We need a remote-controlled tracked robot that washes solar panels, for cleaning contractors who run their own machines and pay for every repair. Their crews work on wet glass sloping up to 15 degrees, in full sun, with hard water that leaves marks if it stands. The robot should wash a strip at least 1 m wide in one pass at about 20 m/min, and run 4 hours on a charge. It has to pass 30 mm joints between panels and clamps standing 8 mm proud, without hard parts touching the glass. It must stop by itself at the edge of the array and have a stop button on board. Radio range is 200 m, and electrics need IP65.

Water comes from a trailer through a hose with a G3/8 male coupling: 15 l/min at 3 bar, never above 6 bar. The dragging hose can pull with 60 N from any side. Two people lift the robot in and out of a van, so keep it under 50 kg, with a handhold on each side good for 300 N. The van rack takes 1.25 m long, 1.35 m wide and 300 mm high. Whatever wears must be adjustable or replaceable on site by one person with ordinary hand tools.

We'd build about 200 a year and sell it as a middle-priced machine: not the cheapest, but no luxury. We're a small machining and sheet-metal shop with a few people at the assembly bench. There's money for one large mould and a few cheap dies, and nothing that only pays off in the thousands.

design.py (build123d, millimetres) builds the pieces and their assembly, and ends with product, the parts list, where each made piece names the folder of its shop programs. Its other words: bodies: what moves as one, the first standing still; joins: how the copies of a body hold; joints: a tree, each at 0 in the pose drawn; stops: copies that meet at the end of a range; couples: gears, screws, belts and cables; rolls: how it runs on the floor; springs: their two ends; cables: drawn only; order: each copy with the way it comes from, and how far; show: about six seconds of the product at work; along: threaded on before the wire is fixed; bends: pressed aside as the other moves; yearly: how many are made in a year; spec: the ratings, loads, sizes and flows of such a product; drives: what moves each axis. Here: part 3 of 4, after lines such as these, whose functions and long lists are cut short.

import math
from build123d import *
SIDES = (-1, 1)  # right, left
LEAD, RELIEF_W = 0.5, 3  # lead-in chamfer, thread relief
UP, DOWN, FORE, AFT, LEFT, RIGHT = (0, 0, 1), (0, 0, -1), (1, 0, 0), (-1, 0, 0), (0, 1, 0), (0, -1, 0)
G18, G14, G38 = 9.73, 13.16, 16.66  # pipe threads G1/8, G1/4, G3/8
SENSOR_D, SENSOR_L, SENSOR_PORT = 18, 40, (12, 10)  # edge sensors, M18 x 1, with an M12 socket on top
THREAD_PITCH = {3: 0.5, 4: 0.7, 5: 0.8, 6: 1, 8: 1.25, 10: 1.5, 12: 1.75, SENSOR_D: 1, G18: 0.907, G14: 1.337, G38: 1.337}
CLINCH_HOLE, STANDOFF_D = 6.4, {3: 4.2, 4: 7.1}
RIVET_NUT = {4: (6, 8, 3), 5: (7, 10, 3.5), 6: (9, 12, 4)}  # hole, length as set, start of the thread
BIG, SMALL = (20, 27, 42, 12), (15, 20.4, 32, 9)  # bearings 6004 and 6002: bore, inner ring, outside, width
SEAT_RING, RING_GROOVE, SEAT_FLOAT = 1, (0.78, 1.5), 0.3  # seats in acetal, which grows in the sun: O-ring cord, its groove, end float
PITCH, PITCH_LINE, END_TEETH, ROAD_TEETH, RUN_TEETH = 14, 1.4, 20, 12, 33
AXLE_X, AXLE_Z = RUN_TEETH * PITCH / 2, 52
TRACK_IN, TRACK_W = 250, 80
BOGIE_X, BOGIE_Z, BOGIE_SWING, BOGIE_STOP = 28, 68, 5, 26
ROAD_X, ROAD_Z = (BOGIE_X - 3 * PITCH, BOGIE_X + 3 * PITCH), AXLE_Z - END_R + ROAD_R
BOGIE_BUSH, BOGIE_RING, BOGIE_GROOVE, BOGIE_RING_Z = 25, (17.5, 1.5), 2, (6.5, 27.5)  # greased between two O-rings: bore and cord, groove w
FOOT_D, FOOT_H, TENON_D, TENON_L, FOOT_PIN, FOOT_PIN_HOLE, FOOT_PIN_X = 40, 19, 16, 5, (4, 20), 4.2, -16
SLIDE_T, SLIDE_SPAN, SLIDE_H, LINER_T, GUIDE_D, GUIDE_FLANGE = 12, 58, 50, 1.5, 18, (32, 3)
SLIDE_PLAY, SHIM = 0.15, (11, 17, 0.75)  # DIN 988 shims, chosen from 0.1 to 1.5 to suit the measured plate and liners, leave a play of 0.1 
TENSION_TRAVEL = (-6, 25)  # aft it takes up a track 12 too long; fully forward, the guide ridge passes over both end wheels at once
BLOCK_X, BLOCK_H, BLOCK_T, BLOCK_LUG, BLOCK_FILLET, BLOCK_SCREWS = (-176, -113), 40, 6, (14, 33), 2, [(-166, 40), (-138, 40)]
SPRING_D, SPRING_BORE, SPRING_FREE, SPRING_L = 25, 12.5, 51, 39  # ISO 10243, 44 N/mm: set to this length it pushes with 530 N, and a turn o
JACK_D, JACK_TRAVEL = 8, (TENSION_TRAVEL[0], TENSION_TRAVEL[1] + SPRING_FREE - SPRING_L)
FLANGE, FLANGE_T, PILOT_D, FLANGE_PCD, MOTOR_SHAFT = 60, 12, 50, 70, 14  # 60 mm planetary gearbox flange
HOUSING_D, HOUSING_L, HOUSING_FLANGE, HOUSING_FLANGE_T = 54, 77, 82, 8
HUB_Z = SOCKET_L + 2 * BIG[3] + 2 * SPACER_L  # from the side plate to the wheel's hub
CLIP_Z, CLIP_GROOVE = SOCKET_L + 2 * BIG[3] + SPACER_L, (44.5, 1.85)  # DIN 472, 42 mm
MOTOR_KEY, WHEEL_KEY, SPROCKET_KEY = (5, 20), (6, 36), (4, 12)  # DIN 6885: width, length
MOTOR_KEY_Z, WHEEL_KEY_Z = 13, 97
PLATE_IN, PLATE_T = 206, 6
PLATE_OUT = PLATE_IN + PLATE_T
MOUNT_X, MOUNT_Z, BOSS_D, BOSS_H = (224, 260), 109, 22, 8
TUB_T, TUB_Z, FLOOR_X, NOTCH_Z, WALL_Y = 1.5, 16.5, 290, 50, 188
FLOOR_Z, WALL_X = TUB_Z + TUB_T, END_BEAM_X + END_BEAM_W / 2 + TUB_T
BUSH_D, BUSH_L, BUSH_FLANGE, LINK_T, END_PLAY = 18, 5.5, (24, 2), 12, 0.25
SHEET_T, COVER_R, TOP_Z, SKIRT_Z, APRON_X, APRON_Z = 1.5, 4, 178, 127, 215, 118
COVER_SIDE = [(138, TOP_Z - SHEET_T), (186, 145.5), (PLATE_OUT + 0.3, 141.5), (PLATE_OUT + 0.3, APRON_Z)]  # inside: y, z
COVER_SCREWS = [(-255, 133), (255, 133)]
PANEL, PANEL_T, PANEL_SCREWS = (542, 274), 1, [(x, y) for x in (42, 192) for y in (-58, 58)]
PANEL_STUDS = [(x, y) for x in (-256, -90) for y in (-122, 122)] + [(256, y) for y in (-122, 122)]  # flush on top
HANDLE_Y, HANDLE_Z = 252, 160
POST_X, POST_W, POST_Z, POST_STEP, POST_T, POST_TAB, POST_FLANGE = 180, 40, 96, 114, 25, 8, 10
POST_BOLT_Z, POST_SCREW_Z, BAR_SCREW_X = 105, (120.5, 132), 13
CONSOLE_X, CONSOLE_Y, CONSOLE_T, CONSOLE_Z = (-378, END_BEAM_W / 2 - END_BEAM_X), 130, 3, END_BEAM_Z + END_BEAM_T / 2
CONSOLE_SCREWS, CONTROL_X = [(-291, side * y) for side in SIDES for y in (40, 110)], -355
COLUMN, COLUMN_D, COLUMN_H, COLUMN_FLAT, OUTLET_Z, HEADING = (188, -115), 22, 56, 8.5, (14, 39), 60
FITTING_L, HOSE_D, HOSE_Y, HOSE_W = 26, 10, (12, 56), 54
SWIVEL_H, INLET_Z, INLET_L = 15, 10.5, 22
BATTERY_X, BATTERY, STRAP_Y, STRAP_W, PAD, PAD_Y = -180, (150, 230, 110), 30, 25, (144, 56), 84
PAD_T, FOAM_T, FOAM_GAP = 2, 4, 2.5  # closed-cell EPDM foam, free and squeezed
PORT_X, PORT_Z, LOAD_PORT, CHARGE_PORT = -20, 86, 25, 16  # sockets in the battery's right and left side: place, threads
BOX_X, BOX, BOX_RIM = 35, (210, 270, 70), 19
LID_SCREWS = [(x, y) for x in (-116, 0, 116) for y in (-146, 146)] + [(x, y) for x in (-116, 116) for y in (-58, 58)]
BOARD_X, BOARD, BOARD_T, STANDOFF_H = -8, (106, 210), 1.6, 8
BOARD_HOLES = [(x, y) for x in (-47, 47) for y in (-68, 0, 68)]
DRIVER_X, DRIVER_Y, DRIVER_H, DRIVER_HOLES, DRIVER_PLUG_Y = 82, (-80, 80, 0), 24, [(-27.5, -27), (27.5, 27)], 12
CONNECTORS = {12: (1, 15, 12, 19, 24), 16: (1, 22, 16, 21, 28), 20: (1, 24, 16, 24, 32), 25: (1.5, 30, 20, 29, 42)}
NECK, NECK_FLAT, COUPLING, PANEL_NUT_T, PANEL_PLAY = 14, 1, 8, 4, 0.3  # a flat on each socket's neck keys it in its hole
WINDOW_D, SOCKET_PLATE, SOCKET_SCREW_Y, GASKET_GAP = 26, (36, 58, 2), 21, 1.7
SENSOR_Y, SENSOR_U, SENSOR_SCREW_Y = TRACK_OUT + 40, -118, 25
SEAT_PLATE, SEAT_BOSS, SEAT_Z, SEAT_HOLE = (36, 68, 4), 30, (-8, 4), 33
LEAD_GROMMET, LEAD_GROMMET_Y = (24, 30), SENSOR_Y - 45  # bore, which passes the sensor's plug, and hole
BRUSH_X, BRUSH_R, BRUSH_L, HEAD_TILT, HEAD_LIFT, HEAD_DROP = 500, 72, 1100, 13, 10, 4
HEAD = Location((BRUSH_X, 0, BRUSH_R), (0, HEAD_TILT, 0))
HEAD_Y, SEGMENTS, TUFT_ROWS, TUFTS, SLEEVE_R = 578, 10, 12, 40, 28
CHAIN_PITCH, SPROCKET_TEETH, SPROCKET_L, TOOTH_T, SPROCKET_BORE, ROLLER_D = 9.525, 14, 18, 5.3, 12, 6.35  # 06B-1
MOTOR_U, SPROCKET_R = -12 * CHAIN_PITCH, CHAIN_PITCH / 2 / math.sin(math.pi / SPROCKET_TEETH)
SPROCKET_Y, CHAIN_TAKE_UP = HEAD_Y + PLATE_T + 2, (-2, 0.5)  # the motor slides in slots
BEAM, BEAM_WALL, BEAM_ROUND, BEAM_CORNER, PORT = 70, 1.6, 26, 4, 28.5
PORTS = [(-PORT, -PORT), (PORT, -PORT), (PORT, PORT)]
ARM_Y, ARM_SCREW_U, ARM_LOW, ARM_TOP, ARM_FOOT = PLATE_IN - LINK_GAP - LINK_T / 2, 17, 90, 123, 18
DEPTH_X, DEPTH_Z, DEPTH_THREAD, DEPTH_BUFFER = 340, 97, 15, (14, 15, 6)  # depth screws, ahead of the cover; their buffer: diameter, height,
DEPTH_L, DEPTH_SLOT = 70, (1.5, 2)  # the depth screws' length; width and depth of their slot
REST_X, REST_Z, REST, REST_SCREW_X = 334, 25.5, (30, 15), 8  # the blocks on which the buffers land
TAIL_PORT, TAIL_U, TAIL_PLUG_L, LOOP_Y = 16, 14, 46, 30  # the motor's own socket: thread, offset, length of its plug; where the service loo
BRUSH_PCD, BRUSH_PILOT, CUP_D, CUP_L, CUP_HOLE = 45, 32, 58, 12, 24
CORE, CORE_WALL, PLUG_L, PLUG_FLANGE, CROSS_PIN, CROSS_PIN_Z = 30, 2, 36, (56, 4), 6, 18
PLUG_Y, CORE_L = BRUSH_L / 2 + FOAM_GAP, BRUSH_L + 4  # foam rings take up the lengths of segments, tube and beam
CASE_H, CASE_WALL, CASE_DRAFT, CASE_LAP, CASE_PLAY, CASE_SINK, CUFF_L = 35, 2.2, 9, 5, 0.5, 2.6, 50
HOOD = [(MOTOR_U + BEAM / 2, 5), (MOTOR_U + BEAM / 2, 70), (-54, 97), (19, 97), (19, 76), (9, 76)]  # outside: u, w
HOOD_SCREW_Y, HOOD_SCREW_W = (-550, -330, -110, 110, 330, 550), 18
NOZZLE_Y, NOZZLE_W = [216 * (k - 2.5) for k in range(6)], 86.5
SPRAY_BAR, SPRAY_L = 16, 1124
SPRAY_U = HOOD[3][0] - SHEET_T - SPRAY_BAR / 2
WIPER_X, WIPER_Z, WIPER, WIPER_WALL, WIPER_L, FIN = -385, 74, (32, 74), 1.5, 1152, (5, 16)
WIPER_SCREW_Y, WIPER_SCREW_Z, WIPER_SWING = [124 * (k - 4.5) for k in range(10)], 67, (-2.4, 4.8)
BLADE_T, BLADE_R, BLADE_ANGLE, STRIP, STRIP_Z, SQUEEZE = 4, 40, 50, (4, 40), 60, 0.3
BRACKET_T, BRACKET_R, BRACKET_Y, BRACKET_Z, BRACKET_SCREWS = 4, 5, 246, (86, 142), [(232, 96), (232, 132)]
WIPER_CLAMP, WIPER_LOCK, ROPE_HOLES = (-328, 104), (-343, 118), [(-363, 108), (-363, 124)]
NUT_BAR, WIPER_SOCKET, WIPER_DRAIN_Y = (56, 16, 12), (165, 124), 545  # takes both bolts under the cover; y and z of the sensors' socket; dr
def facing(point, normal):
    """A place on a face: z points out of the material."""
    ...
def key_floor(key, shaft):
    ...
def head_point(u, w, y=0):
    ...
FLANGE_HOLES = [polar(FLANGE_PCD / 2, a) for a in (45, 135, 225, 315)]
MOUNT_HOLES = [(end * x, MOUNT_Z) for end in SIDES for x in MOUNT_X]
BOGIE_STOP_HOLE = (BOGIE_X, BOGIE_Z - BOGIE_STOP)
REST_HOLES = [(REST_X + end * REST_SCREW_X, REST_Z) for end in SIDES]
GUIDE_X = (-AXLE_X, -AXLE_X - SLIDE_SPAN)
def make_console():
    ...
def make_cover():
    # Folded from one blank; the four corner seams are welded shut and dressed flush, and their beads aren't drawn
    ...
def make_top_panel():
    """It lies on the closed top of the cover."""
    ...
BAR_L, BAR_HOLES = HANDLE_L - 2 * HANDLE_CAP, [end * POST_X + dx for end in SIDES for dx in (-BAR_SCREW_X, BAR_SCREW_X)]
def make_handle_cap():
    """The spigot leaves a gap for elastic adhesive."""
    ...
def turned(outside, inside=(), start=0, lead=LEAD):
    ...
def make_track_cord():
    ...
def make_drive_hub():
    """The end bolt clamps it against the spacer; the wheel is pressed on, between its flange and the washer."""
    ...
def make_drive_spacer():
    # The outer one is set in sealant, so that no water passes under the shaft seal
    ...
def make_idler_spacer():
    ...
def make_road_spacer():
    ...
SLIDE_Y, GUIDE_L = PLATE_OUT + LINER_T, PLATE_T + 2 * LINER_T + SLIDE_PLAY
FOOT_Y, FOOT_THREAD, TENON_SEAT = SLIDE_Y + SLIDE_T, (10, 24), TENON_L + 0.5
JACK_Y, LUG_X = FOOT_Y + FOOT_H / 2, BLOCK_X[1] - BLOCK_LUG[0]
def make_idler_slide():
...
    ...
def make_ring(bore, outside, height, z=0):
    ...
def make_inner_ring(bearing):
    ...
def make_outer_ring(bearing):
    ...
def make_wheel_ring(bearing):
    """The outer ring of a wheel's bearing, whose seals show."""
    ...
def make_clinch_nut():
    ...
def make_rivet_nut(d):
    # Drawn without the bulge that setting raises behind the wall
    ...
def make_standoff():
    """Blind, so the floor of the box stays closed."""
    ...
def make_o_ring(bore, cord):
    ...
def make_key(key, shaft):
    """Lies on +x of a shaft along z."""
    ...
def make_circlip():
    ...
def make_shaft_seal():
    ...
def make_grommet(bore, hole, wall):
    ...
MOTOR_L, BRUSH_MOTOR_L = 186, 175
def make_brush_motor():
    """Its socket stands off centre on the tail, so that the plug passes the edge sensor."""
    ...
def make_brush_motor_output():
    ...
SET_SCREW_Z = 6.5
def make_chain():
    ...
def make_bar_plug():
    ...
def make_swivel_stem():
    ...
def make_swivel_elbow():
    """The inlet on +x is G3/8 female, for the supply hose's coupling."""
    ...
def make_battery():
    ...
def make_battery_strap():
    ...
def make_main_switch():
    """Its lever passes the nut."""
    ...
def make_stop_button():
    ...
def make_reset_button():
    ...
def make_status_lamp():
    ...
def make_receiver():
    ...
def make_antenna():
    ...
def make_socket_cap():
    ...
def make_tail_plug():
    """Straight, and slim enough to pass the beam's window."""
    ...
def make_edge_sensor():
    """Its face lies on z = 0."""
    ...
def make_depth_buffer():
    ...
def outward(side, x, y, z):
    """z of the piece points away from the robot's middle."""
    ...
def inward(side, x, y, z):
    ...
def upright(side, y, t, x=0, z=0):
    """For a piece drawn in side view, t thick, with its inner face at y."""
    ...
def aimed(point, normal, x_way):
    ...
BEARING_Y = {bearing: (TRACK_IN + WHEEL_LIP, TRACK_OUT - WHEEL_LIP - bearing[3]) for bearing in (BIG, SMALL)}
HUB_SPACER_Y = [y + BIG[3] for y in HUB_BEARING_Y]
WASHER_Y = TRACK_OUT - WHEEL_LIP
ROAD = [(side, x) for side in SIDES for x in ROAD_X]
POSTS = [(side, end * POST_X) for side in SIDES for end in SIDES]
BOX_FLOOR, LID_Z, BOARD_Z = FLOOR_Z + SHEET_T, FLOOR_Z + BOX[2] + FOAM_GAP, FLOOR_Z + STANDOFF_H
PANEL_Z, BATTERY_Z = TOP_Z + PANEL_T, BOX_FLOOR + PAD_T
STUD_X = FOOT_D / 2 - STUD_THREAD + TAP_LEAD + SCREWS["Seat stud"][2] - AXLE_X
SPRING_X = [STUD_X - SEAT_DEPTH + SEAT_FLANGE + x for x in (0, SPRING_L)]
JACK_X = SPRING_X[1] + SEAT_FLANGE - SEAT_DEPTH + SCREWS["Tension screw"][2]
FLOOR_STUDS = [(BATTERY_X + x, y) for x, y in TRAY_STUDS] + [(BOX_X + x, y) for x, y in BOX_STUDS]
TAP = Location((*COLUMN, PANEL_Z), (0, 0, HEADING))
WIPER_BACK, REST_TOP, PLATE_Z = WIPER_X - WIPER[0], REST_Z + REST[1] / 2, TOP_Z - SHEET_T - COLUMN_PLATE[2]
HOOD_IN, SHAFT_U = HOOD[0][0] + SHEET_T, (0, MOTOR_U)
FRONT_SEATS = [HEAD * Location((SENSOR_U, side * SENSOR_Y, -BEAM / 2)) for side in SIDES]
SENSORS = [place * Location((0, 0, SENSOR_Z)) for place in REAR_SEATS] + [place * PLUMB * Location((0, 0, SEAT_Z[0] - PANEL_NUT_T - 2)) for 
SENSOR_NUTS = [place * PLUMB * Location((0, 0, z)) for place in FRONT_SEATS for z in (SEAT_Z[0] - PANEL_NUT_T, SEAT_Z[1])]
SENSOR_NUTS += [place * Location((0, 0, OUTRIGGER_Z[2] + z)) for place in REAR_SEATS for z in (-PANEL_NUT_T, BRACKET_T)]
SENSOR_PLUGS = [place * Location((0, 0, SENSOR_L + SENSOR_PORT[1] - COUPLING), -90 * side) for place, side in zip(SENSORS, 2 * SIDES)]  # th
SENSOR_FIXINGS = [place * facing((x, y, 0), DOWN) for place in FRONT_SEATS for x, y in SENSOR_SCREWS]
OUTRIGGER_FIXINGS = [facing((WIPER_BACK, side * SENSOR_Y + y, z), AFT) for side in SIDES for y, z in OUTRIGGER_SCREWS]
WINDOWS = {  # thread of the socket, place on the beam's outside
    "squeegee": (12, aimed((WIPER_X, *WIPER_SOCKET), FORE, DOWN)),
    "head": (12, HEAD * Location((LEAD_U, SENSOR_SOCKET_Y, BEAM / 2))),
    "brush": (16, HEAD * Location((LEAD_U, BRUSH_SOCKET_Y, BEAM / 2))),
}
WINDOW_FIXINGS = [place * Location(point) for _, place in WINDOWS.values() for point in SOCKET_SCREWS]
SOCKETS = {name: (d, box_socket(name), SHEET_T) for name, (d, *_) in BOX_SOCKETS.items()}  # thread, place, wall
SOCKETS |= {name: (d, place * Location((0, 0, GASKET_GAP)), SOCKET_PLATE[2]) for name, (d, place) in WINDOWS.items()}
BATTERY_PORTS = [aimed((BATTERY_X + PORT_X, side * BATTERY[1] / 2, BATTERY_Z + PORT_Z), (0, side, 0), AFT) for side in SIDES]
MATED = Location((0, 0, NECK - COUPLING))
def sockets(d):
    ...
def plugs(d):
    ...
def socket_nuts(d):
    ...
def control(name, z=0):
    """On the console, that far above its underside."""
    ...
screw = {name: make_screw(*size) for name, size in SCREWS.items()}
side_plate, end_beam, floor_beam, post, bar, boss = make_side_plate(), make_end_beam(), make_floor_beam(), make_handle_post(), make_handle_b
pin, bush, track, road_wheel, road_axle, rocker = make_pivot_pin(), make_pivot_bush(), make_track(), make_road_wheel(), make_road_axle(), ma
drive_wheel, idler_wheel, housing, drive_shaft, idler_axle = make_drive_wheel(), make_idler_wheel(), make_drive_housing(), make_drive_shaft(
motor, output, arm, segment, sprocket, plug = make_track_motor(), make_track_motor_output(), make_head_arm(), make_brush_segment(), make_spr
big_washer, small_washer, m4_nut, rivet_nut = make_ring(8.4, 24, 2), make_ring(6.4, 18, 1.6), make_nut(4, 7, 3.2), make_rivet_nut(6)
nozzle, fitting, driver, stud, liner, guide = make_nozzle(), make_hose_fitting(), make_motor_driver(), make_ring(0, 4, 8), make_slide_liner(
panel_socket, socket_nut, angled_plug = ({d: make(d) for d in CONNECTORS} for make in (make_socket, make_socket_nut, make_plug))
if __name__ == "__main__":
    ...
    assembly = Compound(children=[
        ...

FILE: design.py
        *[outward(s, AXLE_X, y, AXLE_Z) * make_drive_spacer() for s in SIDES for y in HUB_SPACER_Y],  # Drive spacer
        *[outward(s, AXLE_X, PLATE_OUT + CLIP_Z + 0.05, AXLE_Z) * make_circlip() for s in SIDES],  # Circlip
        *[outward(s, AXLE_X, PLATE_OUT + HOUSING_L - 7.5, AXLE_Z) * make_shaft_seal() for s in SIDES],  # Shaft seal
        *[outward(s, AXLE_X, PLATE_OUT + WHEEL_KEY_Z, AXLE_Z) * make_key(WHEEL_KEY, BIG[0]) for s in SIDES],  # Wheel key
        *[outward(s, AXLE_X, PLATE_OUT + HUB_Z, AXLE_Z) * make_drive_hub() for s in SIDES],  # Drive hub
        *[outward(s, AXLE_X, TRACK_IN, AXLE_Z) * drive_wheel for s in SIDES],  # Drive wheel
        *[outward(s, AXLE_X, WASHER_Y, AXLE_Z) * make_ring(8.4, 40, 2) for s in SIDES],  # Drive washer
        *[outward(s, AXLE_X, WASHER_Y + 2, AXLE_Z) * screw["Drive bolt"] for s in SIDES],  # Drive bolt

        *[outward(s, -AXLE_X, y, AXLE_Z) * liner for s in SIDES for y in (PLATE_IN - LINER_T, PLATE_OUT)],  # Slide liner
        *[outward(s, x, SLIDE_Y - GUIDE_L, AXLE_Z) * guide for s in SIDES for x in GUIDE_X],  # Slide bush
        *[inward(s, x, SLIDE_Y, AXLE_Z) * make_ring(*SHIM) for s in SIDES for x in GUIDE_X],  # Slide shim
        *[outward(s, -AXLE_X, SLIDE_Y, AXLE_Z) * make_idler_slide() for s in SIDES],  # Idler slide
        *[outward(s, FOOT_PIN_X - AXLE_X, SLIDE_Y + 1, AXLE_Z) * turned([FOOT_PIN]) for s in SIDES],  # Foot pin
        *[outward(s, -AXLE_X, FOOT_Y, AXLE_Z) * idler_axle for s in SIDES],  # Idler axle
        *[inward(s, GUIDE_X[0], SLIDE_Y - GUIDE_L - GUIDE_FLANGE[1], AXLE_Z) * screw["Axle clamp screw"] for s in SIDES],  # Axle clamp screw
        *[inward(s, GUIDE_X[1], SLIDE_Y - GUIDE_L - GUIDE_FLANGE[1], AXLE_Z) * screw["Slide screw"] for s in SIDES],  # Slide screw
        *[outward(s, -AXLE_X, TRACK_IN, AXLE_Z) * idler_wheel for s in SIDES],  # Idler wheel
        *[outward(s, -AXLE_X, y, AXLE_Z) * make_inner_ring(BIG) for s in SIDES for y in BEARING_Y[BIG]],  # Idler bearing inner
        *[outward(s, -AXLE_X, y, AXLE_Z) * make_wheel_ring(BIG) for s in SIDES for y in BEARING_Y[BIG]],  # Idler bearing outer
        *[outward(s, -AXLE_X, y + BIG[3] / 2, AXLE_Z) * make_o_ring(BIG[2], SEAT_RING) for s in SIDES for y in BEARING_Y[BIG]],  # Idler seat ring
        *[outward(s, -AXLE_X, BEARING_Y[BIG][0] + BIG[3], AXLE_Z) * make_idler_spacer() for s in SIDES],  # Idler spacer
        *[outward(s, -AXLE_X, WASHER_Y, AXLE_Z) * big_washer for s in SIDES],  # Idler washer
        *[outward(s, -AXLE_X, WASHER_Y + 2, AXLE_Z) * screw["Idler bolt"] for s in SIDES],  # Idler bolt
        *[facing((STUD_X, s * JACK_Y, AXLE_Z), FORE) * screw["Seat stud"] for s in SIDES],  # Seat stud
        *[facing((x, s * JACK_Y, AXLE_Z), way) * make_spring_seat() for s in SIDES for x, way in zip(SPRING_X, (FORE, AFT))],  # Spring seat
        *[facing((SPRING_X[0], s * JACK_Y, AXLE_Z), FORE) * make_ring(SPRING_BORE, SPRING_D, SPRING_L) for s in SIDES],  # Tension spring
        *[facing((JACK_X, s * JACK_Y, AXLE_Z), FORE) * screw["Tension screw"] for s in SIDES],  # Tension screw

        *[facing((BLOCK_X[1], s * JACK_Y, AXLE_Z), FORE) * make_nut(JACK_D, 13, 6.8) for s in SIDES],  # Tension nut
        *[outward(s, 0, PLATE_OUT, AXLE_Z) * make_tension_block() for s in SIDES],  # Tension block
        *[outward(s, x, PLATE_OUT + BLOCK_T, z) * screw["Block screw"] for s in SIDES for x, z in BLOCK_SCREWS],  # Block screw

        *[outward(s, BOGIE_X, PLATE_OUT, BOGIE_Z) * make_bogie_pin() for s in SIDES],  # Bogie pin
        *[outward(s, BOGIE_X, PLATE_OUT + z, BOGIE_Z) * make_o_ring(*BOGIE_RING) for s in SIDES for z in BOGIE_RING_Z],  # Bogie ring
        *[inward(s, BOGIE_X, PLATE_IN, BOGIE_Z) * make_ring(10.5, 25, 4) for s in SIDES],  # Spigot washer
        *[inward(s, BOGIE_X, PLATE_IN - 4, BOGIE_Z) * screw["Bogie screw"] for s in SIDES],  # Bogie screw
        *[outward(s, BOGIE_X, PLATE_OUT, BOGIE_STOP_HOLE[1]) * make_bogie_stop() for s in SIDES],  # Bogie stop
        *[upright(s, ROCKER_Y, LINK_T, BOGIE_X, BOGIE_Z) * rocker for s in SIDES],  # Rocker
        *[outward(s, BOGIE_X, ROCKER_Y, BOGIE_Z) * make_bogie_bush() for s in SIDES],  # Bogie bush
        *[outward(s, BOGIE_X, PLATE_OUT + BOGIE_END, BOGIE_Z) * big_washer for s in SIDES],  # Bogie washer
        *[outward(s, BOGIE_X, PLATE_OUT + BOGIE_END + 2, BOGIE_Z) * screw["Bogie end screw"] for s in SIDES],  # Bogie end screw
        *[outward(s, x, ROCKER_Y + LINK_T, ROAD_Z) * make_ring(10.5, 20, 2) for s, x in ROAD],  # Axle washer
        *[outward(s, x, COLLAR_Y, ROAD_Z) * road_axle for s, x in ROAD],  # Road axle
        *[outward(s, x, TRACK_IN, ROAD_Z) * road_wheel for s, x in ROAD],  # Road wheel
        *[outward(s, x, y, ROAD_Z) * make_inner_ring(SMALL) for s, x in ROAD for y in BEARING_Y[SMALL]],  # Road bearing inner
        *[outward(s, x, y, ROAD_Z) * make_wheel_ring(SMALL) for s, x in ROAD for y in BEARING_Y[SMALL]],  # Road bearing outer
        *[outward(s, x, y + SMALL[3] / 2, ROAD_Z) * make_o_ring(SMALL[2], SEAT_RING) for s, x in ROAD for y in BEARING_Y[SMALL]],  # Road seat ring
        *[outward(s, x, BEARING_Y[SMALL][0] + SMALL[3], ROAD_Z) * make_road_spacer() for s, x in ROAD],  # Road spacer
        *[outward(s, x, WASHER_Y, ROAD_Z) * small_washer for s, x in ROAD],  # Road washer
        *[outward(s, x, WASHER_Y + 1.6, ROAD_Z) * screw["Road wheel bolt"] for s, x in ROAD],  # Road wheel bolt
        *[outward(s, 0, TRACK_IN + TRACK_W / 2, AXLE_Z) * track for s in SIDES],  # Track
        *[outward(s, 0, TRACK_IN + TRACK_W / 2, AXLE_Z) * make_track_cord() for s in SIDES],  # Track cord

        *[place * make_edge_sensor() for place in SENSORS],  # Edge sensor
        *[place * angled_plug[SENSOR_PORT[0]] for place in SENSOR_PLUGS],  # Sensor plug
        *[Location((WIPER_BACK, s * SENSOR_Y, 0)) * make_sensor_bracket() for s in SIDES],  # Sensor bracket
        *[place * make_rivet_nut(5) for place in OUTRIGGER_FIXINGS],  # Sensor bracket rivet nut
        *[place * Location((0, 0, BRACKET_T)) * screw["Sensor bracket screw"] for place in OUTRIGGER_FIXINGS],  # Sensor bracket screw
        *[facing((WIPER_BACK, s * LEAD_GROMMET_Y, WIPER_SOCKET[1]), FORE) * make_grommet(*LEAD_GROMMET, WIPER_WALL) for s in SIDES],  # Lead grommet
        *[place * make_sensor_seat() for place in FRONT_SEATS],  # Sensor seat
        *[place * make_nut(SENSOR_D, 24, PANEL_NUT_T) for place in SENSOR_NUTS],  # Sensor nut
        *[place * make_rivet_nut(4) for place in SENSOR_FIXINGS],  # Sensor rivet nut
        *[place * Location((0, 0, SEAT_PLATE[2])) * screw["Sensor screw"] for place in SENSOR_FIXINGS],  # Sensor screw
        Location((0, 0, CONSOLE_Z)) * make_console(),  # Console-1
        *[Location((x, y, CONSOLE_Z + CONSOLE_T)) * screw["Console screw"] for x, y in CONSOLE_SCREWS],  # Console screw
        control("switch") * make_main_switch(),  # Main switch-1
        control("stop", CONSOLE_T) * make_stop_button(),  # Stop button-1
        *[place * make_nut(22, 27, PANEL_NUT_T) for place in (control("switch", CONSOLE_T), control("stop", -PANEL_NUT_T))],  # Switch nut
        control("reset", CONSOLE_T) * make_reset_button(),  # Reset button-1
        control("lamp", CONSOLE_T) * make_status_lamp(),  # Status lamp-1
        control("charging") * panel_socket[16],  # Charging socket-1
        control("charging", NECK - 5.5) * make_socket_cap(),  # Socket cap-1
        control("receiver") * make_receiver(),  # Receiver-1
        control("receiver", CONSOLE_T) * make_antenna(),  # Antenna-1
        *[place * Location((0, 0, GASKET_GAP / 2)) * make_window_gasket() for _, place in WINDOWS.values()],  # Window gasket
        *[SOCKETS[name][1] * make_signal_plate() for name in ("squeegee", "head")],  # Signal plate
        SOCKETS["brush"][1] * make_brush_plate(),  # Brush plate-1
        *[place * make_rivet_nut(4) for place in WINDOW_FIXINGS],  # Window rivet nut
        *[place * Location((0, 0, GASKET_GAP + SOCKET_PLATE[2])) * screw["Window screw"] for place in WINDOW_FIXINGS],  # Window screw
        *[place * panel_socket[16] for place in sockets(16)],  # Brush socket
        *[place * socket_nut[16] for place in (*socket_nuts(16), control("charging", CONSOLE_T), control("lamp", -PANEL_NUT_T), control("reset", -PANEL_NUT_T))],  # Socket nut
        *[place * angled_plug[16] for place in plugs(16)],  # Brush plug
        *[place * panel_socket[12] for place in sockets(12)],  # Signal socket
        *[place * socket_nut[12] for place in socket_nuts(12)],  # Signal nut
        *[place * angled_plug[12] for place in plugs(12)],  # Signal plug
        *[place * panel_socket[20] for place in sockets(20)],  # Motor socket
        *[place * socket_nut[20] for place in socket_nuts(20)],  # Motor nut
        *[place * angled_plug[20] for place in plugs(20)],  # Motor plug
        *[place * panel_socket[25] for place in sockets(25)],  # Supply socket
        *[place * socket_nut[25] for place in socket_nuts(25)],  # Supply nut
        *[place * angled_plug[25] for place in plugs(25)],  # Supply plug
        Location((BATTERY_X, 0, FLOOR_Z)) * make_battery_tray(),  # Battery tray-1
        *[Location((BATTERY_X, s * PAD_Y, BOX_FLOOR)) * make_battery_pad() for s in SIDES],  # Battery pad
        Location((BATTERY_X, 0, BATTERY_Z)) * make_battery(),  # Battery-1
        BATTERY_PORTS[0] * MATED * angled_plug[LOAD_PORT],  # Battery plug-1
        BATTERY_PORTS[1] * MATED * angled_plug[CHARGE_PORT],  # Charging plug-1
        Location((BATTERY_X, STRAP_Y, FLOOR_Z)) * make_battery_strap(),  # Battery strap-1
        Location((BOX_X, 0, FLOOR_Z)) * make_control_box(),  # Control box-1
        *[facing((x, y, BOX_FLOOR), DOWN) * stud for x, y in FLOOR_STUDS],  # Floor stud
        *[facing((x, y, TUB_Z), DOWN) * m4_nut for x, y in FLOOR_STUDS],  # Floor nut
        *[Location((x, y, FLOOR_Z)) * make_ring(0, 4, 10) for x, y in DRIVER_STUDS],  # Driver stud
        *[Location((DRIVER_X, y, BOX_FLOOR)) * driver for y in DRIVER_Y],  # Motor driver
        *[Location((x, y, BOX_FLOOR + 3)) * m4_nut for x, y in DRIVER_STUDS],  # Driver nut
        *[Location((BOARD_X + x, y, FLOOR_Z)) * make_standoff() for x, y in BOARD_HOLES],  # Standoff
        Location((BOARD_X, 0, BOARD_Z)) * make_control_board(),  # Control board-1
        *[Location((BOARD_X + x, y, BOARD_Z + BOARD_T)) * screw["Board screw"] for x, y in BOARD_HOLES],  # Board screw
        *[Location((BOX_X + x, y, FLOOR_Z + BOX[2] - SHEET_T)) * make_ring(4, STANDOFF_D[4], SHEET_T + FOAM_GAP) for x, y in LID_SCREWS],  # Lid standoff
        Location((BOX_X, 0, LID_Z - FOAM_GAP / 2)) * make_box_gasket(),  # Box gasket-1
        Location((BOX_X, 0, LID_Z)) * make_box_lid(),  # Box lid-1
        *[Location((BOX_X + x, y, LID_Z + SHEET_T)) * screw["Lid screw"] for x, y in LID_SCREWS],  # Lid screw

        make_cover(),  # Cover-1
        *[outward(s, x, COVER_SIDE[-1][0] + SHEET_T, z) * screw["Cover screw"] for s in SIDES for x, z in COVER_SCREWS],  # Cover screw
        Location((0, 0, TOP_Z)) * make_top_panel(),  # Top panel-1
        *[facing((x, y, TOP_Z - SHEET_T), DOWN) * make_clinch_nut() for x, y in PANEL_SCREWS],  # Panel nut
        *[Location((x, y, PANEL_Z)) * screw["Panel screw"] for x, y in PANEL_SCREWS],  # Panel screw
        *[facing((x, y, PANEL_Z), DOWN) * stud for x, y in PANEL_STUDS],  # Panel stud
        *[facing((x, y, TOP_Z - SHEET_T), DOWN) * m4_nut for x, y in PANEL_STUDS],  # Stud nut
        TAP * make_water_column(),  # Water column-1
        Location((*COLUMN, PLATE_Z)) * make_column_plate(),  # Column plate-1
        facing((*COLUMN, PLATE_Z), DOWN) * make_nut(12, 18, 10.8, 3.6),  # Column nut-1
        *[TAP * facing((COLUMN_FLAT, 0, z), FORE) * fitting for z in OUTLET_Z],  # Hose fitting
        TAP * Location((0, 0, COLUMN_H)) * make_swivel_stem(),  # Swivel stem-1
        TAP * Location((0, 0, COLUMN_H + SWIVEL_H), (0, 0, 180)) * make_swivel_elbow(),  # Swivel elbow-1
        *[aimed((x, s * PLATE_OUT, 0), (s, 0, 0), (0, s, 0)) * post for s, x in POSTS],  # Handle post
        *[aimed((0, s * HANDLE_Y, HANDLE_Z), FORE, LEFT) * bar for s in SIDES],  # Handle bar
        *[aimed((e * BAR_L / 2, s * HANDLE_Y, HANDLE_Z), (e, 0, 0), (0, e, 0)) * make_handle_cap() for s in SIDES for e in SIDES],  # Handle cap
        *[facing((x, s * HANDLE_Y, HANDLE_Z), DOWN) * make_rivet_nut(5) for s in SIDES for x in BAR_HOLES],  # Handle rivet nut
        *[facing((x, s * HANDLE_Y, HANDLE_Z - POST_FLANGE), DOWN) * screw["Bar screw"] for s in SIDES for x in BAR_HOLES],  # Bar screw
        *[outward(s, x, PLATE_OUT + POST_TAB, POST_BOLT_Z) * screw["Post bolt"] for s, x in POSTS],  # Post bolt
        *[inward(s, x, PLATE_IN, POST_BOLT_Z) * make_nut(8, 13, 6.8, 2.4) for s, x in POSTS],  # Post nut
        *[outward(s, x, PLATE_OUT + POST_T, z) * screw["Post screw"] for s, x in POSTS for z in POST_SCREW_Z],  # Post screw
        *[outward(s, x, PLATE_OUT, z) * boss for s in SIDES for x, z in MOUNT_HOLES],  # Bolt boss

        *[inward(s, x, PLATE_IN, MOUNT_Z) * pin for s in SIDES for x in MOUNT_X],  # Pivot pin
        *[outward(s, x, PLATE_OUT + BOSS_H, MOUNT_Z) * screw["Head bolt"] for s in SIDES for x in MOUNT_X],  # Head bolt
        *[upright(s, ARM_Y - LINK_T / 2, LINK_T) * arm for s in SIDES],  # Head arm
        *[way(s, MOUNT_X[0], y, MOUNT_Z) * bush for s in SIDES for way, y in ((outward, ARM_Y - LINK_T / 2), (inward, ARM_Y + LINK_T / 2))],  # Pivot bush
        *[Location((DEPTH_X, s * ARM_Y, REST_TOP + DEPTH_BUFFER[1] - DEPTH_BUFFER[2])) * make_depth_screw() for s in SIDES],  # Depth screw
        *[Location((DEPTH_X, s * ARM_Y, DEPTH_Z)) * make_nut(6, 10, 5.2) for s in SIDES],  # Depth nut
        *[Location((DEPTH_X, s * ARM_Y, REST_TOP)) * make_depth_buffer() for s in SIDES],  # Depth buffer
        *[inward(s, REST_X, PLATE_IN, REST_Z) * make_head_rest() for s in SIDES],  # Head rest
        *[outward(s, x, PLATE_OUT, z) * screw["Rest screw"] for s in SIDES for x, z in REST_HOLES],  # Rest screw
        HEAD * outward(-1, MOTOR_U, 0, 0) * make_head_beam(),  # Head beam-1
        *[HEAD * facing((MOTOR_U + du, s * ARM_Y, -BEAM / 2), DOWN) * rivet_nut for s in SIDES for du in (-ARM_SCREW_U, ARM_SCREW_U)],  # Head rivet nut
        *[HEAD * facing((MOTOR_U + du, s * ARM_Y, -BEAM / 2 - ARM_FOOT), DOWN) * screw["Arm screw"] for s in SIDES for du in (-ARM_SCREW_U, ARM_SCREW_U)],  # Arm screw
        HEAD * upright(-1, HEAD_Y, PLATE_T) * make_drive_end_plate(),  # Drive end plate-1
        HEAD * upright(1, HEAD_Y, PLATE_T) * make_idle_end_plate(),  # Idle end plate-1
        *[HEAD * outward(s, MOTOR_U + u, HEAD_Y + PLATE_T, w) * screw["Port screw"] for s in SIDES for u, w in PORTS],  # Port screw
        *[HEAD * outward(s, 0, HEAD_Y - CUP_L, 0) * make_bearing_cup() for s in SIDES],  # Bearing cup
        *[HEAD * outward(s, u, HEAD_Y + PLATE_T, w) * screw["Cup screw"] for s in SIDES for u, w in CUP_SCREWS],  # Cup screw
        *[HEAD * outward(s, 0, HEAD_Y - SMALL[3], 0) * make_inner_ring(SMALL) for s in SIDES],  # Brush bearing inner
        *[HEAD * outward(s, 0, HEAD_Y - SMALL[3], 0) * make_outer_ring(SMALL) for s in SIDES],  # Brush bearing outer
        HEAD * outward(-1, 0, 0, 0) * make_core_tube(),  # Core tube-1
        *[HEAD * outward(1, 0, BRUSH_L * (k / SEGMENTS - 0.5), 0) * segment for k in range(SEGMENTS)],  # Brush segment
        *[HEAD * outward(s, 0, PLUG_Y - FOAM_GAP / 2, 0) * make_core_cushion() for s in SIDES],  # Core cushion
        *[HEAD * outward(s, 0, PLUG_Y, 0) * plug for s in SIDES],  # Core plug
        HEAD * outward(-1, 0, PLUG_Y, 0) * make_drive_stub(),  # Drive stub-1
        HEAD * outward(1, 0, PLUG_Y, 0) * make_idle_stub(),  # Idle stub-1
        HEAD * facing((-CORE / 2, CROSS_PIN_Z - PLUG_Y, 0), FORE) * turned([(CROSS_PIN, CORE)]),  # Core pin-1
        HEAD * facing((-12, PLUG_Y - CROSS_PIN_Z, 0), FORE) * turned([(CROSS_PIN, 24)]),  # Cross pin-1
        HEAD * outward(-1, MOTOR_U, HEAD_Y, 0) * make_brush_motor(),  # Brush motor-1
        HEAD * outward(-1, MOTOR_U, HEAD_Y, 0) * make_brush_motor_output(),  # Brush motor output-1
        HEAD * inward(-1, MOTOR_U + TAIL_U, HEAD_Y - BRUSH_MOTOR_L, 0) * MATED * make_tail_plug(),  # Tail plug-1
        *[HEAD * outward(-1, MOTOR_U + u, HEAD_Y + PLATE_T, w) * make_ring(5.3, 10, 1) for u, w in MOTOR_SCREWS],  # Motor washer
        *[HEAD * outward(-1, MOTOR_U + u, HEAD_Y + PLATE_T + 1, w) * screw["Motor screw"] for u, w in MOTOR_SCREWS],  # Motor screw
        *[HEAD * outward(-1, u, SPROCKET_Y + SPROCKET_L / 2, 0) * make_key(SPROCKET_KEY, SPROCKET_BORE) for u in SHAFT_U],  # Sprocket key
        *[HEAD * outward(-1, u, SPROCKET_Y, 0) * sprocket for u in SHAFT_U],  # Sprocket
        *[HEAD * facing((u + key_floor(SPROCKET_KEY, SPROCKET_BORE) + SPROCKET_KEY[0] + 6, -SPROCKET_Y - SET_SCREW_Z, 0), FORE) * screw["Sprocket screw"] for u in SHAFT_U],  # Sprocket screw
        HEAD * outward(-1, 0, SPROCKET_Y + SPROCKET_L - TOOTH_T / 2, 0) * make_chain(),  # Chain-1
        HEAD * outward(-1, 0, HEAD_Y + PLATE_T, 0) * make_chain_case(),  # Chain case-1
        HEAD * outward(-1, 0, HEAD_Y + PLATE_T, 0) * make_beam_cuff(),  # Beam cuff-1
        HEAD * outward(-1, MOTOR_U / 2, HEAD_Y + PLATE_T + CASE_H - CASE_LAP - CASE_SINK, 0) * make_ring(6.4, 12, 1.6),  # Case washer-1
        HEAD * outward(-1, MOTOR_U / 2, HEAD_Y + PLATE_T + CASE_H - CASE_LAP - CASE_SINK + 1.6, 0) * screw["Case screw"],  # Case screw-1
        HEAD * make_hood(),  # Hood-1
        *[HEAD * facing((HOOD[0][0], y, HOOD_SCREW_W), FORE) * make_rivet_nut(4) for y in HOOD_SCREW_Y],  # Hood rivet nut
        *[HEAD * facing((HOOD_IN, y, HOOD_SCREW_W), FORE) * screw["Hood screw"] for y in HOOD_SCREW_Y],  # Hood screw
        *[HEAD * facing((HOOD[0][0], y, HOSE_W), FORE) * make_grommet(16, 20, SHEET_T) for y in HOSE_Y],  # Hose grommet
        HEAD * outward(-1, SPRAY_U, 0, NOZZLE_W) * make_spray_bar(),  # Spray bar-1
        *[HEAD * aimed((HOOD[3][0], y, NOZZLE_W), FORE, DOWN) * nozzle for y in NOZZLE_Y],  # Nozzle
        *[HEAD * aimed((SPRAY_U - SPRAY_BAR / 2, y, NOZZLE_W), AFT, LEFT) * fitting for y in HOSE_Y],  # Hose fitting
        *[HEAD * outward(s, SPRAY_U, SPRAY_L / 2, NOZZLE_W) * make_bar_plug() for s in SIDES],  # Bar plug

        make_right_bracket(),  # Right bracket-1
        make_left_bracket(),  # Left bracket-1
        *[outward(s, -x, PLATE_OUT + BOSS_H, MOUNT_Z) * screw["Squeegee bolt"] for s in SIDES for x in MOUNT_X],  # Squeegee bolt
        *[outward(s, WIPER_CLAMP[0], PLATE_OUT, WIPER_CLAMP[1]) * screw["Squeegee clamp"] for s in SIDES],  # Squeegee clamp
        *[inward(s, -sum(MOUNT_X) / 2, PLATE_IN - BRACKET_T, MOUNT_Z) * make_nut_bar() for s in SIDES],  # Nut bar
        *[inward(s, WIPER_CLAMP[0], PLATE_IN - BRACKET_T, WIPER_CLAMP[1]) * make_ring(8.4, 16, 1.6) for s in SIDES],  # Squeegee washer
        *[inward(s, WIPER_CLAMP[0], PLATE_IN - BRACKET_T - 1.6, WIPER_CLAMP[1]) * make_nut(8, 13, 6.8, 2.4) for s in SIDES],  # Squeegee nut
        *[outward(s, WIPER_LOCK[0], PLATE_OUT, WIPER_LOCK[1]) * screw["Squeegee lock"] for s in SIDES],  # Squeegee lock
        *[inward(s, WIPER_LOCK[0], PLATE_IN - BRACKET_T, WIPER_LOCK[1]) * make_ring(5.3, 10, 1) for s in SIDES],  # Slot washer
        *[inward(s, WIPER_LOCK[0], PLATE_IN - BRACKET_T - 1, WIPER_LOCK[1]) * make_nut(5, 8, 4.7, 1.5) for s in SIDES],  # Lock nut
        outward(-1, WIPER_X, 0, WIPER_Z) * make_squeegee_beam(),  # Squeegee beam-1
        *[facing((WIPER_X, s * y, z), FORE) * rivet_nut for s in SIDES for y, z in BRACKET_SCREWS],  # Squeegee rivet nut
        *[facing((WIPER_X + BRACKET_T, s * y, z), FORE) * screw["Bracket screw"] for s in SIDES for y, z in BRACKET_SCREWS],  # Bracket screw
        *[outward(s, WIPER_X - WIPER[0] / 2, WIPER_L / 2, WIPER_Z + WIPER[1] / 2) * make_beam_cap() for s in SIDES],  # Beam cap
        Location((WIPER_BACK, 0, 0)) * make_blade(),  # Blade-1
        Location((WIPER_BACK - BLADE_T + SQUEEZE, 0, STRIP_Z)) * make_clamp_strip(),  # Clamp strip-1
        *[facing((WIPER_BACK - BLADE_T + SQUEEZE - STRIP[0], y, WIPER_SCREW_Z), AFT) * screw["Blade screw"] for y in WIPER_SCREW_Y],  # Blade screw
        *[aimed((WIPER_BACK + FIN[0], y, WIPER_SCREW_Z), FORE, LEFT) * make_nut(5, 8, 4.7, 1.5) for y in WIPER_SCREW_Y],  # Blade nut
    ])


# ---------------------------------------------------------------- what the pieces are
BLACK, GREY, BRIGHT, STEEL = "black anodised", "#6d7280 paint", "aluminium", "stainless steel"
PLATE_ALLOY, SHEET_ALLOY, SECTION_ALLOY, STAINLESS, ACETAL = "aluminium 6061-T6", "aluminium 5052-H32", "aluminium 6063-T6", "stainless steel 303", "acetal (POM)"
MADE = {
    (PLATE_ALLOY, BLACK): ["Side plate", "Bolt boss", "Drive housing", "Idler slide", "Tension block", "Rocker", "Head arm", "Head rest", "Drive end plate", "Idle end plate",
                           "Bearing cup", "Core plug", "Clamp strip"],
    (PLATE_ALLOY, BRIGHT): ["End beam", "Floor beam", "Tie rod", "Drive hub", "Idler spacer", "Road spacer", "Nut bar"],
    ("aluminium 7075-T6", BLACK): ["Idler axle", "Road axle", "Spring seat"],
    (SHEET_ALLOY, BLACK): ["Right bracket", "Left bracket", "Console", "Sensor bracket", "Signal plate", "Brush plate"],
    (SHEET_ALLOY, "black paint"): ["Tub"],
    (SHEET_ALLOY, GREY): ["Cover"],
    (SHEET_ALLOY, BRIGHT): ["Top panel", "Hood", "Battery tray", "Control box", "Box lid", "Column plate"],
    (SECTION_ALLOY, BLACK): ["Head beam", "Squeegee beam", "Handle bar", "Handle post"],
    (SECTION_ALLOY, BRIGHT): ["Spray bar", "Core tube"],
    (STAINLESS, STEEL): ["Pivot pin", "Bogie pin", "Bogie stop", "Slide bush", "Drive shaft", "Drive spacer", "Drive stub", "Idle stub", "Water column"],
    ("stainless steel 304", STEEL): ["Depth screw"],
    ("phosphor bronze", "bronze"): ["Pivot bush", "Bogie bush"],
    (ACETAL, "#18181a plastic"): ["Drive wheel", "Idler wheel", "Road wheel", "Slide liner"],
    ("rubber EPDM", "black rubber"): ["Track", "Battery pad", "Window gasket"],
    ("foam", "black rubber"): ["Box gasket", "Core cushion"],
    ("silicone", "#b5323c plastic"): ["Blade"],
    ("PA12", "#38383c plastic"): ["Chain case", "Beam cuff", "Beam cap", "Handle cap", "Sensor seat"],
    ("FR4", "green plastic"): ["Control board"],
}


def thread(d, start, end, male=True, pitch=None, at=(0, 0)):
    return {"male": male, "d": d, "pitch": pitch or THREAD_PITCH[d], "from": [*at, start], "to": [*at, end]}


def unit(name, grams, finish="black plastic", material=None, threads=(), **more):
    return {"bought": name, "grams": grams, "finish": finish, **({"material": material} if material else {}), **({"threads": list(threads)} if threads else {}), **more}


def cap(name, grams, finish, d, pitch, depth=9):
    return unit(name, grams, finish, threads=[thread(d, 0, depth, False, pitch)])


def necked(name, grams, d, pitch):
    return unit(name, grams, threads=[thread(d, 0, NECK, True, pitch)])


def connector(name, d, poles, socket_grams, plug_grams):
    """The socket and the plug of one connection."""
    return {f"{name} socket": necked(f"keyed panel socket M{d} with lead, {poles}, IP67", socket_grams, d, CONNECTORS[d][0]), f"{name} plug": plug_unit(d, poles, plug_grams)}


def plug_unit(d, poles, grams):
    return cap(f"keyed screw-locked angled plug M{d}, {poles}, IP67", grams, "black plastic", d, CONNECTORS[d][0], COUPLING)


TRACK_MOTOR = "brushless gear motor 24 V 150 W 36:1, 83 rpm, with Hall sensors and spring-applied brake, IP65"
BRUSH_MOTOR = "brushless gear motor 24 V 150 W 12:1, 250 rpm, with Hall sensors and keyed socket, IP65"
SWIVEL = "stainless hose swivel elbow G3/8 to G1/4, 10 bar"
# All ball bearings are stainless and sealed on both sides
STANDARD = {
    **{name: f"{standard} M{d}x{length}" for name, (standard, d, length) in SCREWS.items()},
    **{f"{place} bearing {ring}": f"BEARING {size}" for place, size in (("Drive", 6004), ("Idler", 6004), ("Road", 6002), ("Brush", 6002)) for ring in ("inner", "outer")},
    "Tension nut": "ISO4032 M8", "Foot pin": "ISO2338 4x20", "Blade nut": "ISO7040 M5",
    "Floor stud": "STUD M4x8", "Driver stud": "STUD M4x10", "Floor nut": "ISO4032 M4", "Driver nut": "ISO4032 M4",
    "Lid standoff": "STANDOFF M4x4", "Panel stud": "STUD M4x8", "Stud nut": "ISO4032 M4", "Panel nut": "CLINCH M5", "Column nut": "ISO7040 M12", "Post nut": "ISO7040 M8",
    "Depth nut": "ISO4032 M6", "Cross pin": "ISO2338 6x24", "Core pin": "ISO2338 6x30", "Case washer": "ISO7089 M6", "Squeegee washer": "ISO7089 M8",
    "Squeegee nut": "ISO7040 M8", "Lock nut": "ISO7040 M5", "Slot washer": "ISO7089 M5", "Motor washer": "ISO7089 M5", "Axle washer": "ISO7089 M10",
}
pieces = {name: {"folder": name.lower().replace(" ", "_"), "material": material, "finish": finish} for (material, finish), names in MADE.items() for name in names}
pieces |= {name: {"bought": size, "finish": STEEL} for name, size in STANDARD.items()}

pieces |= {name: unit(f"stainless {what}", grams, STEEL, "stainless steel 304") for name, what, grams in (
    ("Motor key", "parallel key DIN 6885 5x5x20", 4), ("Wheel key", "parallel key DIN 6885 6x6x36", 10), ("Sprocket key", "parallel key DIN 6885 4x4x12", 1.4),
    ("Drive washer", "washer 8.4x40x2", 19), ("Idler washer", "washer DIN 9021 8.4x24x2", 6), ("Bogie washer", "washer DIN 9021 8.4x24x2", 6),
    ("Spigot washer", "washer DIN 7349 10.5x25x4", 13), ("Road washer", "washer DIN 9021 6.4x18x1.6", 3), ("Slide shim", "shim washers DIN 988 11x17, stacked to suit", 0.8))}
pieces |= {f"{place} rivet nut": unit(f"stainless flush rivet nut M{d}", d - 3, STEEL, "stainless steel 304", [thread(d, -RIVET_NUT[d][2], -RIVET_NUT[d][1], False)])
           for place, d in (("Head", 6), ("Squeegee", 6), ("Handle", 5), ("Hood", 4), ("Sensor", 4), ("Window", 4), ("Sensor bracket", 5))}
pieces |= {name: {"bought": f"ORING {bore}x{cord}", "material": "rubber NBR", "finish": "black rubber"}
           for name, bore, cord in (("Idler seat ring", BIG[2], SEAT_RING), ("Road seat ring", SMALL[2], SEAT_RING), ("Bogie ring", *BOGIE_RING))}
pieces |= {name: cap(f"panel nut M{d}x{CONNECTORS[d][0]}", d // 6, "black plastic", d, CONNECTORS[d][0], PANEL_NUT_T)
           for name, d in (("Signal nut", 12), ("Socket nut", 16), ("Motor nut", 20), ("Supply nut", 25))}
pieces |= {
    "Track motor": unit(TRACK_MOTOR, 2150, "dark grey paint", threads=[thread(5, 0, -FLANGE_T, False, at=p) for p in FLANGE_HOLES]),
    "Track motor output": unit(TRACK_MOTOR, 70, "steel"),
    "Brush motor": unit(BRUSH_MOTOR, 1600, "dark grey paint", threads=[
        *(thread(5, 0, -12, False, at=p) for p in MOTOR_SCREWS), thread(TAIL_PORT, -BRUSH_MOTOR_L, -BRUSH_MOTOR_L - NECK, True, CONNECTORS[TAIL_PORT][0], (TAIL_U, 0))]),
    "Brush motor output": unit(BRUSH_MOTOR, 48, "steel"),
    "Track cord": unit("endless aramid cord ply 1204x77x1.2, coated with EPDM", 110, "yellow fabric", "fabric", flexible=True),
    "Standoff": unit("stainless blind self-clinching standoff M3x8", 0.7, STEEL, "stainless steel 303", [thread(3, STANDOFF_H, STANDOFF_H - 4, False)]),
    "Circlip": unit("stainless circlip DIN 472 42x1.75", 5, STEEL, "stainless spring steel 301", flexible=True),
    "Shaft seal": unit("shaft seal 25x42x7", 10, "black rubber", "rubber NBR"),
    "Tension spring": unit(f"coated die spring ISO 10243 {SPRING_D}x{SPRING_FREE}, light load, free length {SPRING_FREE}, 44 N/mm", 55, "#58b52c paint", "spring steel"),
    "Sprocket": unit("stainless sprocket 06B-1, 14 teeth, bore 12 with keyway", 90, STEEL, "stainless steel 304",
                     [{"male": False, "d": 4, "pitch": 0.7, "from": [14, 0, SET_SCREW_Z], "to": [7.8, 0, SET_SCREW_Z]}]),
    "Chain": unit("stainless roller chain 06B-1, 38 links", 150, STEEL, "stainless steel 304"),
    "Brush segment": unit("brush segment 144x110, nylon tufts in a glass-filled PP sleeve, square bore 30", 160, "#141416 plastic", "PA6"),
    "Nozzle": unit("stainless flood jet nozzle G1/8 with turnable tip, 110 degree fan, 2 l/min at 3 bar", 12, STEEL, "stainless steel 303", [thread(G18, 0, -7)]),
    "Hose fitting": unit("stainless push-in fitting G1/8 for 10 mm hose, with sealing ring", 20, STEEL, "stainless steel 316", [thread(G18, 0, -6)]),
    "Bar plug": unit("stainless screw plug G1/8 with sealing ring", 7, STEEL, "stainless steel 316", [thread(G18, 0, -8)]),
    "Swivel stem": unit(SWIVEL, 40, STEEL, "stainless steel 304", [thread(G14, 0, -7.5)]),
    "Swivel elbow": unit(SWIVEL, 65, STEEL, "stainless steel 304", [{"male": False, "d": G38, "pitch": THREAD_PITCH[G38], "from": [INLET_L, 0, INLET_Z], "to": [INLET_L - 10, 0, INLET_Z]}]),
    "Depth buffer": unit("polyurethane buffer 14x15, 80 Shore A, with an M6 insert", 4, "black rubber", "TPU", [thread(6, DEPTH_BUFFER[1], DEPTH_BUFFER[1] - DEPTH_BUFFER[2], False)]),
    "Wall grommet": unit("slit membrane grommet 40x48x1.5", 5, "black rubber", "rubber EPDM"),
    "Hose grommet": unit("grommet 16x20x1.5", 2, "black rubber", "rubber EPDM"),
    "Lead grommet": unit("slit membrane grommet 24x30x1.5", 3, "black rubber", "rubber EPDM"),
    "Edge sensor": unit("ultrasonic sensor M18x1 with keyed socket M12, 24 V, 20 to 250 mm, PNP, IP67", 25, threads=[
        thread(SENSOR_D, 0, SENSOR_L), thread(SENSOR_PORT[0], SENSOR_L, SENSOR_L + SENSOR_PORT[1], True, CONNECTORS[SENSOR_PORT[0]][0])]),
    "Sensor plug": plug_unit(SENSOR_PORT[0], "4 poles of 4 A", 14),
    "Tail plug": cap("keyed screw-locked straight plug M16, 3 poles of 20 A and 5 for signals, IP67", 22, "black plastic", TAIL_PORT, CONNECTORS[TAIL_PORT][0], COUPLING),
    "Sensor nut": cap("sensor nut M18x1", 3, "black plastic", SENSOR_D, 1, PANEL_NUT_T),
    "Main switch": necked("two-pole main switch 48 V DC 63 A, with moulded leads, IP67", 160, 22, 1.5),
    "Stop button": unit("emergency stop button 22 mm with lead, latching, normally closed, 24 V 3 A, IP67", 50, "red plastic", threads=[thread(22, 0, -12, True, 1.5)]),
    "Reset button": unit("push button 16 mm with lead, normally open, 24 V 3 A, IP67", 15, "#20407a plastic", threads=[thread(16, 0, -10, True, 1)]),
    "Switch nut": cap("panel nut M22x1.5", 3, "black plastic", 22, 1.5, PANEL_NUT_T),
    "Status lamp": unit("LED signal lamp 24 V 0.5 W with lead, IP67", 10, "red plastic", threads=[thread(16, 0, -10, True, 1)]),
    "Charging socket": necked("keyed charging socket M16 with lead, 2 poles, 10 A, IP67", 18, 16, 1),
    "Socket cap": cap("sealing cap M16x1", 2, "black plastic", 16, 1, 5.5),
    "Receiver": necked("radio remote receiver 868 MHz 5 V with lead, 200 m, serial output, IP67", 35, 16, 1),
    "Antenna": cap("puck antenna 868 MHz with base nut M16", 15, "black plastic", 16, 1, 12),
    **connector("Signal", 12, "4 poles of 4 A", 10, 14),
    **connector("Brush", 16, "3 poles of 20 A and 5 for signals", 18, 25),
    **connector("Motor", 20, "3 poles of 20 A and 7 for signals and brake", 22, 32),
    **connector("Supply", 25, "2 poles of 60 A", 40, 60),
    "Battery": unit("lithium-ion battery 25.2 V 30 Ah, 60 A, with protection board, thermistor, and fused, keyed load and charging sockets, IP67", 4200, "#20407a plastic", threads=[
        {"male": True, "d": d, "pitch": CONNECTORS[d][0], "from": [PORT_X, side * BATTERY[1] / 2, PORT_Z], "to": [PORT_X, side * (BATTERY[1] / 2 + NECK), PORT_Z]}
        for side, d in zip(SIDES, (LOAD_PORT, CHARGE_PORT))]),
    "Battery plug": plug_unit(LOAD_PORT, "2 poles of 60 A", 60),
    "Charging plug": plug_unit(CHARGE_PORT, "2 poles of 10 A", 20),
    "Battery strap": unit("hook-and-loop strap 25 mm", 20, "black fabric", "fabric", flexible=True),
    "Motor driver": unit("brushless motor driver 24 V with plugged leads, 8 A, 16 A peak, current limit, enable and Hall inputs", 170, "black paint"),
}
for name in ("Tension screw", "Tension nut"):
    pieces[name] |= {"material": "stainless steel 304", "finish": "blackened steel"}
pieces["Tension block"]["threads"] = [{"male": False, "d": JACK_D, "pitch": THREAD_PITCH[JACK_D], "from": [BLOCK_X[1], 0, JACK_Y - PLATE_OUT], "to": [LUG_X, 0, JACK_Y - PLATE_OUT]}]
pieces["Road axle"]["threads"] = [thread(ROAD_THREAD[0], -RELIEF_W, -ROAD_THREAD[1])]
pieces["Rocker"]["threads"] = [thread(ROAD_THREAD[0], LINK_T, 0, False, at=(x - BOGIE_X, ROAD_Z - BOGIE_Z)) for x in ROAD_X]
pieces["Depth screw"]["threads"] = [thread(6, 0, DEPTH_L)]
pieces["Head arm"]["threads"] = [{"male": False, "d": 6, "pitch": 1, "from": [DEPTH_X, DEPTH_Z, LINK_T / 2], "to": [DEPTH_X, DEPTH_Z - DEPTH_THREAD, LINK_T / 2]}]


def of(names, k=0, each=1):
    """The k-th set of `each` copies of every piece named."""
    return [f"{name}-{k * each + n + 1}" for name in names.split(", ") for n in range(each)]


# ---------------------------------------------------------------- what moves
HANDS, DEPTH_TURNS = ("right", "left"), 9 * 360
bodies, joints, couples, stops, springs = {"frame": ["Tub-1"]}, [], [], [], []


def joint(name, on, copies, x, y, z, axis=LEFT, **more):
    bodies[name] = copies
    joints.append({"name": name, "type": "hinge", "on": on, "moves": name, "at": [x, y, z], "axis": list(axis), **more})


for k, (side, hand) in enumerate(zip(SIDES, HANDS)):
    y = side * (TRACK_IN + TRACK_W / 2)
    joint(f"{hand} drive", "frame", of("Drive wheel, Drive hub, Drive shaft, Track motor output, Motor key, Wheel key, Drive washer, Drive bolt", k) + of("Drive bearing inner, Drive spacer", k, 2), AXLE_X, y, AXLE_Z)
    jack_turns = [round(360 * mm / THREAD_PITCH[JACK_D]) for mm in JACK_TRAVEL]
    joint(f"{hand} jack", "frame", of("Tension screw", k) + of("Spring seat", 2 * k + 1), BLOCK_X[1], side * JACK_Y, AXLE_Z, FORE,
          type="screw", pitch=THREAD_PITCH[JACK_D], range=jack_turns, holds_by=of("Tension nut, Tension screw", k))
    joint(f"{hand} slide", "frame", of("Idler slide, Idler axle, Foot pin, Axle clamp screw, Slide screw, Seat stud, Idler spacer, Idler washer, Idler bolt", k) + of("Spring seat", 2 * k)
          + of("Slide bush, Slide shim, Slide liner, Idler bearing inner", k, 2), -AXLE_X, side * PLATE_OUT, AXLE_Z, FORE,
          type="slide", range=list(TENSION_TRAVEL), holds_by="load", after={f"{hand} jack": jack_turns[1]})
    stops += [{"joint": f"{hand} slide", "at": end, "between": of("Slide bush", 2 * k) + of("Side plate", k)} for end in TENSION_TRAVEL]
    springs.append({"copy": f"Tension spring-{k + 1}", "from": [f"{hand} slide", [SPRING_X[0], side * JACK_Y, AXLE_Z]], "to": [f"{hand} jack", [SPRING_X[1], side * JACK_Y, AXLE_Z]]})
    joint(f"{hand} idler", f"{hand} slide", of("Idler wheel", k) + of("Idler bearing outer, Idler seat ring", k, 2), -AXLE_X, y, AXLE_Z)
    joint(f"{hand} bogie", "frame", of("Rocker, Bogie bush", k) + of("Axle washer, Road axle, Road spacer, Road washer, Road wheel bolt", k, 2) + of("Road bearing inner", k, 4),
          BOGIE_X, side * (ROCKER_Y + LINK_T / 2), BOGIE_Z, range=[-BOGIE_SWING, BOGIE_SWING], holds_by="load")
    stops += [{"joint": f"{hand} bogie", "at": end * BOGIE_SWING, "between": of("Rocker, Bogie stop", k)} for end in SIDES]
    couples.append({"follows": f"{hand} idler", "drive": f"{hand} drive", "between": of("Idler wheel, Drive wheel", k), "belt": f"Track-{k + 1}"})
    for n, (x, place) in enumerate(zip(ROAD_X, ("rear", "front"))):
        joint(f"{hand} {place} road wheel", f"{hand} bogie", of("Road wheel", 2 * k + n) + of("Road bearing outer, Road seat ring", 2 * k + n, 2), x, y, ROAD_Z)
        # A road wheel meshes with the track's straight lower run, like a pinion with a rack; the track itself is drawn at rest
        couples.append({"follows": f"{hand} {place} road wheel", "drive": f"{hand} drive", "between": of("Road wheel", 2 * k + n) + of("Drive wheel", k), "belt": f"Track-{k + 1}",
                        "ratio": END_TEETH / ROAD_TEETH})
# The head rests on the buffers of its depth screws, 2.4 at the brush to a turn; backed off, they let the tufts bend up to 20 on the glass. The tufts are drawn straight
joint("head", "frame", of("Head beam, Drive end plate, Idle end plate, Brush motor, Chain, Chain case, Beam cuff, Case washer, Case screw, Hood, Spray bar, Brush socket, Socket nut, Brush plug, Brush plate, Tail plug")
      + of("Head arm, Bearing cup, Brush bearing outer, Hose grommet, Bar plug, Sensor seat", 0, 2) + of("Hose fitting, Edge sensor, Sensor plug", 1, 2)
      + of("Signal socket, Signal nut, Signal plug", 7) + of("Signal plate", 1) + of("Window gasket", 0, 3)[1:] + [c for n in (1, 2) for c in of("Window rivet nut, Window screw", n, 2)]
      + of("Pivot bush, Head rivet nut, Arm screw, Motor washer, Motor screw, Sensor nut, Sensor rivet nut, Sensor screw", 0, 4)
      + of("Port screw, Cup screw, Hood rivet nut, Hood screw, Nozzle", 0, 6), MOUNT_X[0], 0, MOUNT_Z, RIGHT,
      range=[-HEAD_DROP, HEAD_LIFT], holds_by="load", after={f"{hand} depth screw": DEPTH_TURNS for hand in HANDS})
# The depth screws have no heads: a 10 mm box spanner drops straight over each onto its lock nut, and a screwdriver goes down through the spanner
for k, (side, hand) in enumerate(zip(SIDES, HANDS)):
    joint(f"{hand} depth screw", "head", of("Depth screw, Depth nut, Depth buffer", k), DEPTH_X, side * ARM_Y, DEPTH_Z, UP, type="screw", pitch=THREAD_PITCH[6], range=[0, DEPTH_TURNS],
          holds_by=of("Depth nut, Head arm", k))
joint("brush drive", "head", of("Brush motor output") + of("Sprocket, Sprocket key, Sprocket screw", 1), *head_point(MOTOR_U, 0, -HEAD_Y))
joint("brush", "head", of("Core tube, Drive stub, Idle stub, Sprocket, Sprocket key, Sprocket screw, Core pin, Cross pin") + of("Core plug, Core cushion, Brush bearing inner", 0, 2) + of("Brush segment", 0, SEGMENTS),
      BRUSH_X, 0, BRUSH_R)
joint("squeegee", "frame", of("Squeegee beam, Right bracket, Left bracket, Blade, Clamp strip, Signal plate, Window gasket") + of("Blade screw, Blade nut", 0, 10)
      + of("Beam cap, Sensor bracket, Edge sensor, Sensor plug, Lead grommet, Window rivet nut, Window screw", 0, 2) + of("Sensor nut", 1, 4)
      + of("Squeegee rivet nut, Bracket screw, Sensor bracket rivet nut, Sensor bracket screw", 0, 4) + of("Signal socket, Signal nut, Signal plug", 6),
      -MOUNT_X[0], 0, MOUNT_Z, range=list(WIPER_SWING), holds_by=["Side plate-1", "Right bracket-1"])  # presses the lip 10 further, or raises it by 20
joint("swivel", "frame", of("Swivel elbow"), *COLUMN, PANEL_Z + COLUMN_H + SWIVEL_H, UP)
couples.append({"follows": "brush", "drive": "brush drive", "between": of("Sprocket", 0, 2), "belt": "Chain-1"})
stops += [{"joint": "head", "at": end, "between": ["Head arm-1", "Pivot pin-2"]} for end in (-HEAD_DROP, HEAD_LIFT)]
stops += [{"joint": "squeegee", "at": end, "between": ["Right bracket-1", "Squeegee clamp-1"]} for end in WIPER_SWING]


def pressed(name, count, *seats, how="press"):
    """The copies of a piece, shared out evenly over their seats."""
    return [[f"{name}-{n + 1}", seats[n * len(seats) // count], how] for n in range(count)]
